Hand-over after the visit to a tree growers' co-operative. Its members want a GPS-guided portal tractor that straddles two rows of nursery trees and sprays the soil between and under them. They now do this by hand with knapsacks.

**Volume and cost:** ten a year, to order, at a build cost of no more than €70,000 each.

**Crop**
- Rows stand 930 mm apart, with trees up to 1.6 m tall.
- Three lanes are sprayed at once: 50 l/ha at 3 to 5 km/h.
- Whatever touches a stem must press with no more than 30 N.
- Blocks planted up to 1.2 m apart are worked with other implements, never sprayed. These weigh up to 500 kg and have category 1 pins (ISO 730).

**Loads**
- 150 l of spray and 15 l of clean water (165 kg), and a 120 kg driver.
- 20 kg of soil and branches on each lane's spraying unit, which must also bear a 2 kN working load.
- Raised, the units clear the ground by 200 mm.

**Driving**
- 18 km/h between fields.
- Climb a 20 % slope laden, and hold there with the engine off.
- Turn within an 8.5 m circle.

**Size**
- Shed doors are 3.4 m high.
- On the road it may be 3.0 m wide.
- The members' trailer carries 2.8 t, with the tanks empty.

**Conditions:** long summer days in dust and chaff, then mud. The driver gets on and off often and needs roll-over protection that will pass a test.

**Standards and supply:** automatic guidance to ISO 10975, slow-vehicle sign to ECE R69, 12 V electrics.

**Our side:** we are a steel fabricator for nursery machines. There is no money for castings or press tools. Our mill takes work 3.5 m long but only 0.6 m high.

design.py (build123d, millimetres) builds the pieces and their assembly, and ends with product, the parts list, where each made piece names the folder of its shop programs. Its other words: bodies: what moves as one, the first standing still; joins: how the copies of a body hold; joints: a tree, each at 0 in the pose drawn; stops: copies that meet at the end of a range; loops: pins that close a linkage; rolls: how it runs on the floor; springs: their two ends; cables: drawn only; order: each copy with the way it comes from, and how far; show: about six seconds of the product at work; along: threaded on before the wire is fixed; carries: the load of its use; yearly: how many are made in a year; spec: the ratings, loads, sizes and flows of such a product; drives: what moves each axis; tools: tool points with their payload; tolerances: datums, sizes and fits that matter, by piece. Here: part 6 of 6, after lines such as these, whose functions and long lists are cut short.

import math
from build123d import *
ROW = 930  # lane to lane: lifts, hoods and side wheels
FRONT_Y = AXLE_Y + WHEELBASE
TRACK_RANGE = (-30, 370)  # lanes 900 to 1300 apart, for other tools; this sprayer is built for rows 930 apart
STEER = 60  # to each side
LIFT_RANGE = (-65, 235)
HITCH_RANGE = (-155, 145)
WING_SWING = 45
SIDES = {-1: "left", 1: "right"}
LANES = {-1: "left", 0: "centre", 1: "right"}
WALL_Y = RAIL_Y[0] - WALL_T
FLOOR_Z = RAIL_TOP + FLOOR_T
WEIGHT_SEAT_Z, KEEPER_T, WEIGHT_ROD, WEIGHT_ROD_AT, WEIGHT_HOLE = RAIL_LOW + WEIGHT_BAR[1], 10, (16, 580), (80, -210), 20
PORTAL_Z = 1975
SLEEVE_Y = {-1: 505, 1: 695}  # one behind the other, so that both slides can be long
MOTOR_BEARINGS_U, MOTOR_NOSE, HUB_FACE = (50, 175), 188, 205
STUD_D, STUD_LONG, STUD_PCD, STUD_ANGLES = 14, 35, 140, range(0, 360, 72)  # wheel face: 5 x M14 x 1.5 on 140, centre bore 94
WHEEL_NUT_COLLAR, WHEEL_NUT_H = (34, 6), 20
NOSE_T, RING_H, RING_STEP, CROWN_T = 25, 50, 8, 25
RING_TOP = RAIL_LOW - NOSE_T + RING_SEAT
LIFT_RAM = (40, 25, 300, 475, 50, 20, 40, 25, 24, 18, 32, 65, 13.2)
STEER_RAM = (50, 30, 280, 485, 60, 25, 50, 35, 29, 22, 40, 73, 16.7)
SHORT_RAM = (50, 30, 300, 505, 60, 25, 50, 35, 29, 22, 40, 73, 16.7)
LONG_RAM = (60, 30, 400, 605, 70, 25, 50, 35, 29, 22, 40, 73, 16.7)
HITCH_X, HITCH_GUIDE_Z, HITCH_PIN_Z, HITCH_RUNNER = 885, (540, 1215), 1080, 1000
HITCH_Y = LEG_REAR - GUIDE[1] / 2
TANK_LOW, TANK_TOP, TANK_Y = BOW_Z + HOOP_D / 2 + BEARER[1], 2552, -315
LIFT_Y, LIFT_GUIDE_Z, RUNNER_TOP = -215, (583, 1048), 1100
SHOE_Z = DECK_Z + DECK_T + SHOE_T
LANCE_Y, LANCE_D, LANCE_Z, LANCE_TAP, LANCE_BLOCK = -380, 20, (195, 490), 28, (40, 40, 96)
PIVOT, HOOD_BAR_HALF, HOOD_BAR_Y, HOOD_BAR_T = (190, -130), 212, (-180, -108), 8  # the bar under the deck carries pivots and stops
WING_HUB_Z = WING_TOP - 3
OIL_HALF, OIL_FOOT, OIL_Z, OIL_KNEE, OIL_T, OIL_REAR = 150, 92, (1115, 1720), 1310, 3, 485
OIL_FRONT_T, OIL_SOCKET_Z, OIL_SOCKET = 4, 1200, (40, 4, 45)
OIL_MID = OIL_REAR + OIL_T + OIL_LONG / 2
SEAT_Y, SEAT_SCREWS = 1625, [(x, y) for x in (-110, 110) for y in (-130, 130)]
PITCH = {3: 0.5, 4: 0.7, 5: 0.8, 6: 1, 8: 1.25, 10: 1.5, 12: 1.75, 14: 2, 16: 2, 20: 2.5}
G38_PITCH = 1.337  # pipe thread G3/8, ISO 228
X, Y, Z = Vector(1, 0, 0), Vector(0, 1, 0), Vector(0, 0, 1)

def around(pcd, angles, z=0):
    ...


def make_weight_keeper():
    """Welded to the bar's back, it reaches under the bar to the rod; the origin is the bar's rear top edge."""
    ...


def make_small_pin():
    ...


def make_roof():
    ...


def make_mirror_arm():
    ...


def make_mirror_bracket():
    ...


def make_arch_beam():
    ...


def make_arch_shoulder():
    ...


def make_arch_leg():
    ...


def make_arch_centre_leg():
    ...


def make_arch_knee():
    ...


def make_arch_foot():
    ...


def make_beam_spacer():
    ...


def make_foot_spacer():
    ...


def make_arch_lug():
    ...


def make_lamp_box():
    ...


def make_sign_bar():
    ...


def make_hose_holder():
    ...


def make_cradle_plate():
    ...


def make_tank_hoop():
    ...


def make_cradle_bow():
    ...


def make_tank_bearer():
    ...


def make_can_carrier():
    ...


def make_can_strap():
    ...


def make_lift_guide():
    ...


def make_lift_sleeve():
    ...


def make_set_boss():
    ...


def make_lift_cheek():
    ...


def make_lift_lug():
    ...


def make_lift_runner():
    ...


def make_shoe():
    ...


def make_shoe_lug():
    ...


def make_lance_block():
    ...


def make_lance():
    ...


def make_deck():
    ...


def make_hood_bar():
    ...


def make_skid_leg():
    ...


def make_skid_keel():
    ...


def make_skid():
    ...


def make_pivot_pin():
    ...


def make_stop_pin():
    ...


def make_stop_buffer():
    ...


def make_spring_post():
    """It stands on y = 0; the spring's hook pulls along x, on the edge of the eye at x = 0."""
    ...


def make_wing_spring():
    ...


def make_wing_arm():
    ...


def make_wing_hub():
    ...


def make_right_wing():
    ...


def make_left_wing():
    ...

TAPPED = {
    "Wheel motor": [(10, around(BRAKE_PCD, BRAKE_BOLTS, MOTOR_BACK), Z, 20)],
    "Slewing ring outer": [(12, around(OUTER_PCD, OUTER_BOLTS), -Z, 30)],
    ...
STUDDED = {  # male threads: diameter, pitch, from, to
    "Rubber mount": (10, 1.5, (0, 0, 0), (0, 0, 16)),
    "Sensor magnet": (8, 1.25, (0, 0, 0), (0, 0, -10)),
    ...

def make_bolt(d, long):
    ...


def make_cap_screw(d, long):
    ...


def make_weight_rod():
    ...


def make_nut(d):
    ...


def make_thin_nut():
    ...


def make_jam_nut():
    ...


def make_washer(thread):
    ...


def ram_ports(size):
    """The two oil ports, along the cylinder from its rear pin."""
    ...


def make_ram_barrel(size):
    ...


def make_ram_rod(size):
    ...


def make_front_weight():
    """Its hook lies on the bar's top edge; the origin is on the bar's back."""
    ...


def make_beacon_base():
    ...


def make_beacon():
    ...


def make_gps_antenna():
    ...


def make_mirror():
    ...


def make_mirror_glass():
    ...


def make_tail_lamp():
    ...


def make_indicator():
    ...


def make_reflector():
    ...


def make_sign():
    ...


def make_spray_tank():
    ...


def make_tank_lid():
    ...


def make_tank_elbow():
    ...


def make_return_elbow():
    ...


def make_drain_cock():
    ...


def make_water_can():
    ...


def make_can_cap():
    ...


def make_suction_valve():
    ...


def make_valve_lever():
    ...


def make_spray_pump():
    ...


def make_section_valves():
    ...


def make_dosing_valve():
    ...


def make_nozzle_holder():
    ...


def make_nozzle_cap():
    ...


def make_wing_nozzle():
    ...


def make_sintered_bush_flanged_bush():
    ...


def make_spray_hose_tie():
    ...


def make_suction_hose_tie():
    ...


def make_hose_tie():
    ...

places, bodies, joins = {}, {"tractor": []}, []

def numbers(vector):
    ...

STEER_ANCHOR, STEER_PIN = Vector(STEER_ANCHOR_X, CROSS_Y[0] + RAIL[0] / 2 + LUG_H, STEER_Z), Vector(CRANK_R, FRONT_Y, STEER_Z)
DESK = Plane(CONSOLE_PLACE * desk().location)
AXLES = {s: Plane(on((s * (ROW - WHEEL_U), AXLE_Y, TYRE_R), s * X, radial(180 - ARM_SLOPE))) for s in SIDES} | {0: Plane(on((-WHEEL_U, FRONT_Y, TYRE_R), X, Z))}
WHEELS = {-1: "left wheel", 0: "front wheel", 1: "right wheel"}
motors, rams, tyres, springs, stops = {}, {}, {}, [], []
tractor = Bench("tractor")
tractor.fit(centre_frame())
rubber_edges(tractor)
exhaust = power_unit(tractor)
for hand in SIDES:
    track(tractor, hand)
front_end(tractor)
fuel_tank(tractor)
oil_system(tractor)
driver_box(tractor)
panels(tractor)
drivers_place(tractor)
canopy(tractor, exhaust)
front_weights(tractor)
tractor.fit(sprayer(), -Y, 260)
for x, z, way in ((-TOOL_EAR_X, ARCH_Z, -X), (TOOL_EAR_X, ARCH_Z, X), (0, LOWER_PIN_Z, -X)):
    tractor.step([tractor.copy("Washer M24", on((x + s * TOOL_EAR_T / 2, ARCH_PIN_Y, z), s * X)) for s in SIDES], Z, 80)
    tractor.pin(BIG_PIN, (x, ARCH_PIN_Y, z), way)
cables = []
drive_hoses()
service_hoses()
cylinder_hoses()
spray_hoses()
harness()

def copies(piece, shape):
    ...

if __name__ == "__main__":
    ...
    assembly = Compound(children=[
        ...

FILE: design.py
        *copies("Mirror arm", make_mirror_arm()),  # Mirror arm
        *copies("Mirror bracket", make_mirror_bracket()),  # Mirror bracket
        *copies("Mirror", make_mirror()),  # Mirror
        *copies("Mirror glass", make_mirror_glass()),  # Mirror glass
        *copies("Roof", make_roof()),  # Roof
        *copies("Beacon base", make_beacon_base()),  # Beacon base
        *copies("Beacon", make_beacon()),  # Beacon
        *copies("GPS antenna", make_gps_antenna()),  # GPS antenna
        *copies("Roof washer", make_washer(8)),  # Roof washer
        *copies("Front weight", make_front_weight()),  # Front weight
        *copies("Weight keeper", make_weight_keeper()),  # Weight keeper
        *copies("Weight rod", make_weight_rod()),  # Weight rod
        *copies("Arch beam", make_arch_beam()),  # Arch beam
        *copies("Beam spacer", make_beam_spacer()),  # Beam spacer
        *copies("Arch shoulder", make_arch_shoulder()),  # Arch shoulder
        *copies("Arch leg", make_arch_leg()),  # Arch leg
        *copies("Arch lug", make_arch_lug()),  # Arch lug
        *copies("Lamp box", make_lamp_box()),  # Lamp box
        *copies("Arch centre leg", make_arch_centre_leg()),  # Arch centre leg
        *copies("Arch knee", make_arch_knee()),  # Arch knee
        *copies("Arch foot", make_arch_foot()),  # Arch foot
        *copies("Foot spacer", make_foot_spacer()),  # Foot spacer
        *copies("Sign bar", make_sign_bar()),  # Sign bar
        *copies("Hose holder", make_hose_holder()),  # Hose holder
        *copies("Sign", make_sign()),  # Sign
        *copies("Tail lamp", make_tail_lamp()),  # Tail lamp
        *copies("Indicator", make_indicator()),  # Indicator
        *copies("Reflector", make_reflector()),  # Reflector
        *copies("Spray pump", make_spray_pump()),  # Spray pump
        *copies("Section valves", make_section_valves()),  # Section valves
        *copies("Dosing valve", make_dosing_valve()),  # Dosing valve
        *copies("Tank hoop", make_tank_hoop()),  # Tank hoop
        *copies("Cradle bow", make_cradle_bow()),  # Cradle bow
        *copies("Cradle plate", make_cradle_plate()),  # Cradle plate
        *copies("Tank bearer", make_tank_bearer()),  # Tank bearer
        *copies("Can carrier", make_can_carrier()),  # Can carrier
        *copies("Can strap", make_can_strap()),  # Can strap
        *copies("Suction valve", make_suction_valve()),  # Suction valve
        *copies("Valve lever", make_valve_lever()),  # Valve lever
        *copies("Spray tank", make_spray_tank()),  # Spray tank
        *copies("Tank lid", make_tank_lid()),  # Tank lid
        *copies("Tank elbow", make_tank_elbow()),  # Tank elbow
        *copies("Return elbow", make_return_elbow()),  # Return elbow
        *copies("Drain cock", make_drain_cock()),  # Drain cock
        *copies("Water can", make_water_can()),  # Water can
        *copies("Can cap", make_can_cap()),  # Can cap
        *copies("Lift guide", make_lift_guide()),  # Lift guide
        *copies("Lift lug", make_lift_lug()),  # Lift lug
        *copies("Lift cheek", make_lift_cheek()),  # Lift cheek
        *copies("Lift sleeve", make_lift_sleeve()),  # Lift sleeve
        *copies("Set boss", make_set_boss()),  # Set boss
        *copies("Set bolt nut", make_thin_nut()),  # Set bolt nut
        *copies("Shoe", make_shoe()),  # Shoe
        *copies("Lift runner", make_lift_runner()),  # Lift runner
        *copies("Shoe lug", make_shoe_lug()),  # Shoe lug
        *copies("Lance block", make_lance_block()),  # Lance block
        *copies("Lance", make_lance()),  # Lance
        *copies("Jam nut", make_jam_nut()),  # Jam nut
        *copies("Nozzle holder", make_nozzle_holder()),  # Nozzle holder
        *copies("Nozzle cap", make_nozzle_cap()),  # Nozzle cap
        *copies("Lift cylinder barrel", make_ram_barrel(LIFT_RAM)),  # Lift cylinder barrel
        *copies("Lift cylinder rod", make_ram_rod(LIFT_RAM)),  # Lift cylinder rod
        *copies("Small pin", make_small_pin()),  # Small pin
        *copies("Deck", make_deck()),  # Deck
        *copies("Hood bar", make_hood_bar()),  # Hood bar
        *copies("Skid leg", make_skid_leg()),  # Skid leg
        *copies("Skid keel", make_skid_keel()),  # Skid keel
        *copies("Skid", make_skid()),  # Skid
        *copies("Stop pin", make_stop_pin()),  # Stop pin
        *copies("Stop buffer", make_stop_buffer()),  # Stop buffer
        *copies("Pivot pin", make_pivot_pin()),  # Pivot pin
        *copies("Spring post", make_spring_post()),  # Spring post
        *copies("Wing arm", make_wing_arm()),  # Wing arm
        *copies("Wing hub", make_wing_hub()),  # Wing hub
        *copies("Wing bush", make_sintered_bush_flanged_bush()),  # Wing bush
        *copies("Left wing", make_left_wing()),  # Left wing
        *copies("Wing nozzle", make_wing_nozzle()),  # Wing nozzle
        *copies("Nozzle nut", make_thin_nut()),  # Nozzle nut
        *copies("Washer M12", make_washer(12)),  # Washer M12
        *copies("Washer M16", make_washer(16)),  # Washer M16
        *copies("Washer M24", make_washer(24)),  # Washer M24
        *copies("Wing spring", make_wing_spring()),  # Wing spring
        *copies("Right wing", make_right_wing()),  # Right wing
        *copies("Hose tie", make_hose_tie()),  # Hose tie
        *copies("Spray hose tie", make_spray_hose_tie()),  # Spray hose tie
        *copies("Suction hose tie", make_suction_hose_tie()),  # Suction hose tie
        *copies("Bolt M5x10", make_bolt(5, 10)),  # Bolt M5x10
        *copies("Bolt M6x8", make_bolt(6, 8)),  # Bolt M6x8
        *copies("Bolt M6x10", make_bolt(6, 10)),  # Bolt M6x10
        *copies("Bolt M6x12", make_bolt(6, 12)),  # Bolt M6x12
        *copies("Bolt M6x16", make_bolt(6, 16)),  # Bolt M6x16
        *copies("Bolt M6x40", make_bolt(6, 40)),  # Bolt M6x40
        *copies("Bolt M8x10", make_bolt(8, 10)),  # Bolt M8x10
        *copies("Bolt M8x12", make_bolt(8, 12)),  # Bolt M8x12
        *copies("Bolt M8x16", make_bolt(8, 16)),  # Bolt M8x16
        *copies("Bolt M8x20", make_bolt(8, 20)),  # Bolt M8x20
        *copies("Bolt M8x25", make_bolt(8, 25)),  # Bolt M8x25
        *copies("Bolt M10x16", make_bolt(10, 16)),  # Bolt M10x16
        *copies("Bolt M10x20", make_bolt(10, 20)),  # Bolt M10x20
        *copies("Bolt M10x25", make_bolt(10, 25)),  # Bolt M10x25
        *copies("Bolt M10x30", make_bolt(10, 30)),  # Bolt M10x30
        *copies("Bolt M10x70", make_bolt(10, 70)),  # Bolt M10x70
        *copies("Bolt M12x30", make_bolt(12, 30)),  # Bolt M12x30
        *copies("Bolt M12x35", make_bolt(12, 35)),  # Bolt M12x35
        *copies("Bolt M12x40", make_bolt(12, 40)),  # Bolt M12x40
        *copies("Bolt M12x45", make_bolt(12, 45)),  # Bolt M12x45
        *copies("Bolt M12x65", make_bolt(12, 65)),  # Bolt M12x65
        *copies("Bolt M12x110", make_bolt(12, 110)),  # Bolt M12x110
        *copies("Bolt M12x130", make_bolt(12, 130)),  # Bolt M12x130
        *copies("Bolt M14x40", make_bolt(14, 40)),  # Bolt M14x40
        *copies("Cap screw M3x6", make_cap_screw(3, 6)),  # Cap screw M3x6
        *copies("Cap screw M4x8", make_cap_screw(4, 8)),  # Cap screw M4x8
        *copies("Cap screw M4x12", make_cap_screw(4, 12)),  # Cap screw M4x12
        *copies("Cap screw M4x40", make_cap_screw(4, 40)),  # Cap screw M4x40
        *copies("Nut M6", make_nut(6)),  # Nut M6
        *copies("Nut M8", make_nut(8)),  # Nut M8
        *copies("Nut M10", make_nut(10)),  # Nut M10
        *copies("Nut M12", make_nut(12)),  # Nut M12
        *copies("Nut M16", make_nut(16)),  # Nut M16
        *copies("Nut M20", make_nut(20)),  # Nut M20
    ])

GREEN, RED, WHITE, BLACK = "#0c8a58 paint", "#d0151f paint", "#f2f2ee paint", "black paint"
S355, S235, C45, INOX, POM = "structural steel S355", "mild steel S235", "steel C45", "stainless steel 304", "acetal (POM)"
MADE = {
    (S355, GREEN): """Floor rail, Cross tube, Weight bar, Tower plate, Tool ear, Tower wall, Bulkhead, Rear post, Post stay, Post cap, Tool tongue, Sleeve, Ram lug, Nose plate, Slide, Head plate, Gusset,
        Left leg, Right leg, Leg cap, Upper stub, Lower stub, Stub cap, Tube cap, Wheel arm, Hitch guide, Hitch runner, Motor plate, Deflector stay, Deflector brace, Fork leg, Fork crown, Crank ring, Crank,
        Crank top, Crank block, Canopy pad, Arch beam, Arch shoulder, Arch leg, Arch centre leg, Arch knee, Arch foot, Arch lug,
        Motor rib, Rib cover, Front deflector stay, Crown doubler, Pad keeper, Runner cap""",
    (S235, GREEN): """Belly tray, Floor, Bank shelf, Oil tank half, Oil tank end, Oil tank back, Oil socket, Oil flange, Drain boss, Hose bracket, Lamp bracket, Hitch yoke, Mudguard stay, Deflector, Sensor arm, Weight keeper,
        Seat box, Seat box side, Cooler wall, Fuel bearer, Fuel strap, Oil neck, Lamp box, Sign bar, Beam spacer, Foot spacer""",
    (S355, RED): "Lift guide, Lift sleeve, Lift cheek, Lift lug, Lift runner, Shoe, Shoe lug, Cradle plate",
    (S235, RED): """Side panel, Intake panel, Step panel, Rear guard, Bonnet, Bonnet end, Hose guard, Left mudguard, Right mudguard, Front mudguard, Tank hoop, Cradle bow, Tank bearer, Can carrier,
        Can strap, Hose holder, Set boss, Lance block, Lance, Toe box, Side screen frame, Front screen frame""",
    (S355, WHITE): "Rear canopy post, Front canopy post, Canopy rail, Canopy beam, Foot plate",
    (S235, WHITE): "Roof bar, Grab rail, Side desk",
    (S355, BLACK): "Console, Mirror arm",
    (S235, BLACK): "Console front, Console side, Ladder stile, Ladder rung, Ladder plate, Hose screen, Mirror bracket",
    (C45, "zinc steel"): "Big pin, Crank pin, Small pin",
    (INOX, "#b4b8b8 stainless steel"): """Pad shim, Mouth shim, Exhaust stack, Stack stay, Sliding stay, Stack guard, Stack cowl, Deck, Hood bar, Pivot pin, Stop pin, Spring post,
        Wing spring, Wing arm, Wing hub, Left wing, Right wing""",
    (INOX, "#4c4a46 stainless steel"): "Skid leg, Skid keel, Skid",  # hot-rolled
    (POM, "black plastic"): "Wear pad, Mouth pad, Guide collar",
    ("ASA", "#f4f4f0 plastic"): "Roof",
    ("FR4", "green"): "Driver board",
}
MOTOR = "two-speed radial-piston wheel motor 400/200 cm3/rev, 350 bar, for 25 kN wheel load, flange 5 x 140, with speed sensor and a through shaft for a brake"
ENGINE = "water-cooled four-cylinder turbodiesel engine 33 kW at 3000 rpm, with electronic governor, glow plugs, 12 V starter, 60 A alternator, fan, air cleaner and lagged silencer with water drain"
WHEEL = "tractor wheel with lug tyre 9.5-22 8 PR, 990 x 240, 5 x 140, 1250 kg, mounted for the {} side"
RING = "four-point ball slewing ring 180 x 340 x 50, sealed"
BANK = "hydraulic valve bank, three 4/4 spools with float and four 4/3 spools, with check valves, flow regulators and port reliefs, 12 V 30 W coils and hand levers"
STEERING = "hydrostatic steering unit 100 cm3/rev with column, 5 V column encoder, stalk switch and wheel"
COOLER = "water radiator 390 x 570 with fan shroud, four rubber-bushed M8 fixings and a swing-out oil cooler 300 x 400 on two hinges and two toggle latches"
SPRAY_VALVES = "spray control block 12 V with three section valves 6 W, proportional bypass valve 12 W for 1 to 4 bar, relief valve, gauge and pulse flow meter"
MESH = "woven wire mesh, aperture 1.25, wire 0.3, 65 % open, cut to {}"
TANK = "sprayer tank 150 l with screw lid, suction elbow, return elbow with venturi agitator, and drain cock"  # the lid is vented, the elbow has a dip tube, the floor brass M8 inserts
NOZZLE = "nozzle body with anti-drip valve and wide-angle deflector cap"  # 0.1 l/min at 2 bar; at 145 degrees it wets 440 from 69 above the soil
SUCTION = "suction ball valve 1 inch with strainer"
LAMP = "LED tail, stop and indicator lamp 12 V 5 W"
BOX = "die-cast enclosure 380 x 120 x 60, IP66, with gasket and cable glands"
BOUGHT = {  # what is ordered, material, finish, grams
    "Wheel motor": (MOTOR, "cast iron", BLACK, 18500), "Motor shaft": (MOTOR, "steel", "ground steel", 9500),
    "Wheel brake": ("spring-applied multi-disc brake 1800 N m for a wheel motor, released by oil at 12 bar", "cast iron", BLACK, 6000),
    "Wheel nut": ("wheel nut M14x1.5 with captive flat collar 34, class 10", "steel", "zinc steel", 65),
    "Grease nipple": ("angled grease nipple M6 x 1", "steel", "zinc steel", 8.3),
    "Tyre": (WHEEL.format("right"), "rubber", "black rubber", 31000), "Rim": (WHEEL.format("right"), "steel", RED, 27000),
    "Left tyre": (WHEEL.format("left"), "rubber", "black rubber", 31000), "Left rim": (WHEEL.format("left"), "steel", RED, 27000),
    "Slewing ring outer": (RING, "steel", "blackened steel", 12000), "Slewing ring inner": (RING, "steel", "blackened steel", 8500),
    "Front weight": ("suitcase weight for tractors, 45 kg, 50 thick, hook slot 24, with a hole for a tie rod", "cast iron", BLACK, 45000),
    "Angle sensor": ("contactless angle sensor 5 V, IP67", "PBT", "black plastic", 110), "Sensor magnet": ("magnet carrier M8 for angle sensor", "steel", "zinc steel", 45),
    "Engine": (ENGINE, "cast iron", "#55606a paint", 128000), "Starter": (ENGINE, "steel", BLACK, 3600), "Alternator": (ENGINE, "aluminium", "aluminium", 4000),
    "Air cleaner": (ENGINE, "PP", "black plastic", 1600), "Silencer": (ENGINE, "steel", "steel", 5000), "Engine fan": (ENGINE, "PA6", "black plastic", 500),
    "Fan belt": (ENGINE, "rubber", "black rubber", 90), "Drain plug": ("oil drain plug M12 with sealing washer", "steel", "zinc steel", 25),
    "Coupling": ("flywheel coupling SAE 7.5 with splined hub", "steel", "black plastic", 2200), "Pump flange": ("pump mounting flange SAE 5 to SAE B", "steel", BLACK, 10500),
    "Drive pump": ("closed-loop axial piston pump 35 cm3/rev, 350 bar, with charge pump and 12 V electric control with ramp orifices", "cast iron", BLACK, 27000),
    "Gear pump": ("tandem gear pump 11 + 8 cm3/rev, SAE A", "aluminium", "aluminium", 5500),
    "Rubber mount": ("anti-vibration mount 60 x 60, M10 stud and socket", "steel, bonded", "black rubber", 280),
    "Cooler": (COOLER, "aluminium", BLACK, 12500), "Oil core": (COOLER, "aluminium", BLACK, 4500),
    "Side mesh": (MESH.format("492 x 652"), INOX, "#55585a stainless steel", 235), "Front mesh": (MESH.format("392 x 497"), INOX, "#55585a stainless steel", 120),
    "Fuel tank": ("diesel tank 40 l for two straps, with vented cap and level sender", "HDPE", "black plastic", 5000),
    "Exhaust bellows": ("lagged exhaust bellows 45 x 177 with a band clamp at each end", "stainless steel", "stainless steel", 550),
    "Level switch": ("tank-top float switch 12 V with seal", "PA6", "black plastic", 150), "Horn": ("disc horn 12 V 36 W", "steel", BLACK, 250),
    "Panel switch": ("rotary switch 22 mm, 12 V", "PA6", "black plastic", 45), "Hand throttle": ("hand throttle 5 V with friction lever", "PA6", "black plastic", 220),
    "Brake pedal": ("floor pedal 5 V with return spring, stop-lamp switch and end switch", "aluminium", BLACK, 800),
    "Return elbow": (TANK, "PP", "#c8c050 plastic", 110), "Drain cock": (TANK, "PP", "#38383c plastic", 60),
    "Return filter": ("tank-top return filter 10 micron, with seal", "aluminium", "aluminium", 1200), "Oil filler": ("filler breather with seal and strainer", "steel", "black plastic", 300),
    "Flow divider": ("three-way flow divider block with lock, range and brake release valves and a brake delay orifice, 12 V", "steel", "zinc steel", 17000),
    "Steering valve": ("proportional steering valve block with priority, check and normally closed isolating valves, 12 V", "steel", "zinc steel", 8500),
    "Pressure filter": ("pressure filter 10 micron, 250 bar", "steel", "grey paint", 3800),
    "Valve bank": (BANK, "cast iron", RED, 14000), "Valve coils": (BANK, "steel", "#2c2c30 paint", 3000),
    "Lock valve": ("double pilot-operated check valve G3/8", "steel", RED, 2400),
    "Port elbow": ("adjustable hydraulic elbow G3/8 with nut and ferrule", "steel", "zinc steel", 130),
    "Tube plug": ("tube end plug or cap, plug for tube 50 x 30 x 1-2.5", "polyethylene", "black plastic", 9.5),
    "Battery": ("starter battery 12 V 95 Ah with hold-down clamps", "PP", "black plastic", 23000),
    "Fuse box": ("fuse and relay box 12 V with battery isolator, earth bar, safety relay, glow relay and flasher", "PA6", "black plastic", 1200),
    "Drive controller": ("mobile machine controller 12 V, CAN, IP67", "aluminium", "aluminium", 900),
    "Guidance controller": ("steering controller 12 V with RTK receiver and roll sensor, CAN", "aluminium", "aluminium", 1000),
    "Junction box": ("junction box 78 x 70 x 45, IP66", "PC", "#b9bec6 plastic", 150), "Toolbox": ("vehicle toolbox 190 x 170 x 150", "PP", "#303236 plastic", 900),
    "Driver box": (BOX, "aluminium", "#9a9ca0 paint", 1300), "Driver box lid": (BOX, "aluminium", "#9a9ca0 paint", 490),
    "Seat": ("suspension seat with seat switch and lap belt", "steel", "black plastic", 24000),
    "Steering unit": (STEERING, "cast iron", BLACK, 7500), "Column encoder": (STEERING, "aluminium", "aluminium", 250), "Steering wheel": (STEERING, "steel", "black plastic", 1400),
    "Drive lever": ("drive joystick 5 V with neutral switch and tool buttons", "PA6", "black plastic", 450), "Display": ("guidance display 7 inch, 12 V, CAN", "PC", "#33363a plastic", 1100),
    "Stop button": ("emergency stop button 22 mm, 40 mm head, twist release, 2 NC", "PA6", "red plastic", 56), "Key switch": ("ignition key switch 22 mm, 12 V", "zinc", "chrome", 70),
    "Panel nut": ("hex lock nut M22x1.5", "brass", "nickel", 9),
    "Beacon base": ("amber LED beacon 12 V 10 W", "ABS", "black plastic", 250), "Beacon": ("amber LED beacon 12 V 10 W", "PC", "#f09018 plastic", 150),
    "GPS antenna": ("RTK GNSS antenna 5 V", "ASA", "white plastic", 500),
    "Mirror": ("tractor mirror 345 x 175 with clamp", "PP", "black plastic", 750), "Mirror glass": ("tractor mirror 345 x 175 with clamp", "glass", "#6a7078 chrome", 350),
    "Work lamp": ("LED headlamp with indicator 12 V 18 W", "aluminium", BLACK, 350), "Tail lamp": (LAMP, "acrylic", "#a81414 plastic", 160), "Indicator": (LAMP, "acrylic", "#e8832a plastic", 60),
    "Reflector": ("triangular reflector ECE R3", "acrylic", "#c81420 plastic", 80), "Sign": ("slow-vehicle sign ECE R69", "aluminium", "#fb2c38 paint", 520),
    "Spray tank": (TANK, "HDPE", "#ecece6 plastic", 9000), "Tank lid": (TANK, "PP", "#303034 plastic", 500), "Tank elbow": (TANK, "PP", "#d8d060 plastic", 60),
    "Water can": ("clean-water can 15 l with cap", "HDPE", "#e6e8e4 plastic", 1000), "Can cap": ("clean-water can 15 l with cap", "PP", "#303034 plastic", 25),
    "Suction valve": (SUCTION, "PP", "#38383c plastic", 450), "Valve lever": (SUCTION, "PP", "red plastic", 20),
    "Spray pump": ("diaphragm pump 12 V 36 W, 4 l/min, to 4 bar", "PP", "black plastic", 2000),
    "Section valves": (SPRAY_VALVES, "PP", "black plastic", 1500), "Dosing valve": (SPRAY_VALVES, "PP", "black plastic", 250),
    "Nozzle holder": (NOZZLE, "PP", "#1e4a34 plastic", 70), "Nozzle cap": (NOZZLE, "POM", "red plastic", 12), "Wing nozzle": ("bulkhead nozzle body M12 with anti-drip valve, 80 degree fan, 0.1 l/min at 2 bar", "PP", "black plastic", 30),
    "Wing bush": ("flanged sintered bush 20 x 26 x 20, flange 32 x 3", "sintered bronze SINT-A50, oil-soaked", "bronze, brass-coloured", 34.03), "Hose tie": ("cable tie 13 x 530", "PA6", "#c8402c plastic", 10),
    "Roof washer": ("large or penny washer ISO7093 M8, 24 x 2, zinc steel", "mild steel", "zinc steel", 6.23), "Hose clamp": ("twin hose clamp 22 mm, DIN 3015-3", "PP", "black plastic", 30),
    "Stop buffer": ("polyurethane buffer sleeve 40 x 20 x 30, 80 Shore A", "polyurethane rubber", "black rubber", 34),
    "Stay washer": ("large or penny washer ISO7093 M8, 24 x 2, stainless", INOX, "stainless steel", 6.23),
    "Spray hose tie": ("cable tie 13 x 150", "PA6", "#c8402c plastic", 4), "Suction hose tie": ("cable tie 13 x 230", "PA6", "#e8662a plastic", 4),
}
for name, order, grams in (("Small grommet", "grommet 20 x 14, 3 mm panel", 2), ("Wall grommet", "grommet 50 x 44, 8 mm panel", 9),
                           ("Bulkhead grommet", "grommet 80 x 74, 8 mm panel", 16), ("Harness edging", "grommet strip 440 long, 6 mm panel", 22), ("Console edging", "grommet strip 595 long, 6 mm panel", 30),
                           ("Cooler grommet", "grommet 60 x 54, 4 mm panel", 9), ("Cooler edging", "grommet strip 530 long, 4 mm panel", 27), ("Floor plug", "blind grommet 120, 6 mm panel", 125),
                           ("Tray plug", "blind grommet 80, 5 mm panel", 50)):
    BOUGHT[name] = (order, "rubber EPDM", "black rubber", grams)
for unit, size, barrel, rod in (("Lift", LIFT_RAM, 3132, 2041), ("Hitch", SHORT_RAM, 4510, 3270), ("Steering", STEER_RAM, 4370, 3160), ("Track", LONG_RAM, 6480, 4090)):
    order = f"hydraulic cylinder {size[0]}/{size[1]} x {size[2]}, eye ends for {size[5]} mm pins, 180 bar"
    BOUGHT[unit + " cylinder barrel"], BOUGHT[unit + " cylinder rod"] = (order, "steel", RED, barrel), (order, "steel, hard chromed", "chrome", rod)


def thread(male, d, pitch, start, end):
    return {"male": male, "d": d, "pitch": pitch, "from": numbers(start), "to": numbers(end)}


pieces = {name.strip(): {"folder": name.strip().lower().replace(" ", "_"), "material": material, "finish": finish} for (material, finish), names in MADE.items() for name in names.split(",")}
pieces |= {name: dict(zip(("bought", "material", "finish", "grams"), row)) for name, row in BOUGHT.items()}
pieces |= {name: {"bought": f"{standard} {name.split()[-1]}"} for kind, standard in (("Bolt", "ISO4017"), ("Cap screw", "ISO4762"), ("Nut", "ISO7040"), ("Washer", "ISO7089"))
           for name in places if name.startswith(kind + " M")}
pieces |= {"Nozzle nut": {"bought": "ISO4035 M12"}, "Set bolt nut": {"bought": "ISO4035 M12"}, "Jam nut": {"bought": "ISO4035 M8"},
           "Pad screw": {"bought": "ISO10642 M6x16"}, "Crank dowel": {"bought": "ISO2338 16x40"}, "Weight rod": {"bought": "ROD M{}x{}".format(*WEIGHT_ROD)}}
pieces["Roof"]["inside"] = "#4a463a plastic"
for name in pieces:
    if name.endswith(" tie"):
        pieces[name]["flexible"] = True
for name, rows in TAPPED.items():
    pieces[name]["threads"] = [thread(False, d, PITCH[d], mouth, Vector(mouth) + way * deep) for d, mouths, way, deep in rows for mouth in mouths]
for name, row in STUDDED.items():
    pieces[name].setdefault("threads", []).append(thread(True, *row))
pieces["Motor shaft"]["threads"] = [thread(True, STUD_D, 1.5, p, Vector(p) + Z * STUD_LONG) for p in around(STUD_PCD, STUD_ANGLES, HUB_FACE)]
pieces["Hitch cylinder barrel"]["threads"] = [thread(False, SHORT_RAM[12], G38_PITCH, (x, 0, SHORT_RAM[4] / 2 + 10), (x, 0, SHORT_RAM[4] / 2 - 2)) for x in ram_ports(SHORT_RAM)]
pieces["Wheel nut"]["threads"] = [thread(False, STUD_D, 1.5, (0, 0, 0), (0, 0, WHEEL_NUT_H))]
pieces["Panel nut"]["threads"] = [thread(False, 22, 1.5, (0, 0, 0), (0, 0, 5))]


def joint(name, kind, on_body, moves, at, axis, span=None):
    return {"name": name, "type": kind, "on": on_body, "moves": moves, "at": numbers(at), "axis": numbers(axis)} | ({"range": list(span)} if span else {})


joints = [
    joint("steering", "hinge", "tractor", "fork", (0, FRONT_Y, RING_TOP - RING_H / 2), Z, (-STEER, STEER)),
    joint("steering cylinder swing", "hinge", "tractor", "steering barrel", STEER_ANCHOR, Z),
    joint("steering cylinder", "slide", "steering barrel", "steering rod", STEER_PIN, (STEER_PIN - STEER_ANCHOR).normalized()),
    joint("steering wheel", "hinge", "tractor", "steering wheel", DESK.origin + DESK.z_dir * 150, DESK.z_dir),  # its oil moves the cylinder
    joint("front wheel", "hinge", "fork", "front wheel", AXLES[0].origin, -X),
]
# Wheel motors: 400 cm3 at 175 bar give 1000 N m, at 250 bar 1400 N m. Cylinders work at 150 bar and are relieved at 180 bar.
drives = [{"joint": "steering", "by": rams["steering"], "rated": 1500, "peak": 1800, "speed": 25, "brake": True}]
drives += [{"joint": WHEELS[k], "by": motors[k], "rated": 1000, "peak": 1400, "speed": 640, "brake": True} for k in LANES]
for hand, side in SIDES.items():
    joints += [
        joint(side + " track", "slide", "tractor", side + " leg", (0, SLEEVE_Y[hand], PORTAL_Z), hand * X, TRACK_RANGE),
        joint(side + " wheel", "hinge", side + " leg", side + " wheel", AXLES[hand].origin, -X),
        joint(side + " hitch", "slide", side + " leg", side + " hitch", (hand * HITCH_X, HITCH_Y, sum(HITCH_GUIDE_Z) / 2), Z, HITCH_RANGE),
    ]
    drives += [{"joint": side + " track", "by": rams[side + " leg"], "rated": 31800, "peak": 38200, "speed": 30, "brake": True},
               {"joint": side + " hitch", "by": rams[side + " hitch"], "rated": 18800, "peak": 22600, "speed": 100, "brake": True}]
for k, lane in LANES.items():
    joints.append(joint(lane + " lift", "slide", "tractor", lane + " lift", (k * ROW, LIFT_Y, sum(LIFT_GUIDE_Z) / 2), Z, LIFT_RANGE))
    drives.append({"joint": lane + " lift", "by": rams[lane + " lift"], "rated": 11500, "peak": 13800, "speed": 100, "brake": True})
    joints += [joint(f"{lane} hood {side} wing", "hinge", lane + " lift", f"{lane} hood {side} wing", (k * ROW + hand * PIVOT[0], PIVOT[1], WING_HUB_Z + 8), -hand * Z, (0, WING_SWING))
               for hand, side in SIDES.items()]


def all_of(ending, value):
    return {j["name"]: value for j in joints if j["name"].split()[-1] == ending}

product = {
    "name": "GPS-guided three-wheeled nursery portal tractor with a three-hood row sprayer",
    "yearly": 10,
    "pieces": pieces,
    "bodies": bodies,
    "joins": joins,
    "joints": joints,
    "loops": [{"between": ["steering rod", "fork"], "at": numbers(STEER_PIN), "axis": [0, 0, 1]}],
    "tolerances": {"together": [["Crank", "Crank ring"]]},
    "stops": stops,
    "springs": springs,
    "drives": drives,
    "rolls": {"along": [0, 1, 0], "wheels": [[WHEELS[k], tyres[k]] for k in LANES]},
    "tools": [{"on": f"Nozzle cap-{k + 2}", "at": [k * ROW, LANCE_Y, LANCE_Z[0] - 126], "payload_kg": 20} for k in LANES]  # soil and branches on a hood
             + [{"on": "Spray tank-1", "at": [0, TANK_Y, (TANK_LOW + TANK_TOP) / 2], "payload_kg": 165}, {"on": "Seat-1", "at": [0, SEAT_Y, FLOOR_Z + 700], "payload_kg": 120}],
    "carries": [{"on": ["Seat-1"], "newtons": 1200}, {"on": ["Tank hoop-1"], "newtons": 1600}],
    "cables": cables,
    "order": tractor.steps,
    "show": [
        {"move": {"roll": 500} | all_of("lift", -15), "seconds": 1},
        {"move": {"roll": 900} | all_of("wing", 35), "seconds": 0.7, "steady": True},
        {"move": {"roll": 1300} | all_of("wing", 0), "seconds": 0.7, "steady": True},
        {"move": {"roll": 1600} | all_of("lift", LIFT_RANGE[1]) | all_of("hitch", HITCH_RANGE[1]), "seconds": 1},
        {"move": {"steering": 50, "steering wheel": 860}, "seconds": 1},
        {"move": {"steering": 0, "steering wheel": 0, "roll": 800} | all_of("track", 300), "seconds": 1.2},
        {"move": {"roll": 0} | all_of("track", 0) | all_of("lift", 0) | all_of("hitch", 0), "seconds": 1.2},
    ],
    "spec": {
        "grams": 2200000,
        "volts": 12,
        "loads": [{"on": "Shoe-2", "newtons": 2000, "way": [0, 0, -1], "at": [0, LIFT_Y, SHOE_Z]}],  # a lift's working load
        "flows": [{"of": "hydraulic oil", "bar": 0.1, "in": [0, OIL_MID, OIL_Z[1] - 20], "out": [0, WALL_Y + OIL_SOCKET[2] - 5, OIL_SOCKET_Z], "bore": 30}],
    },
}
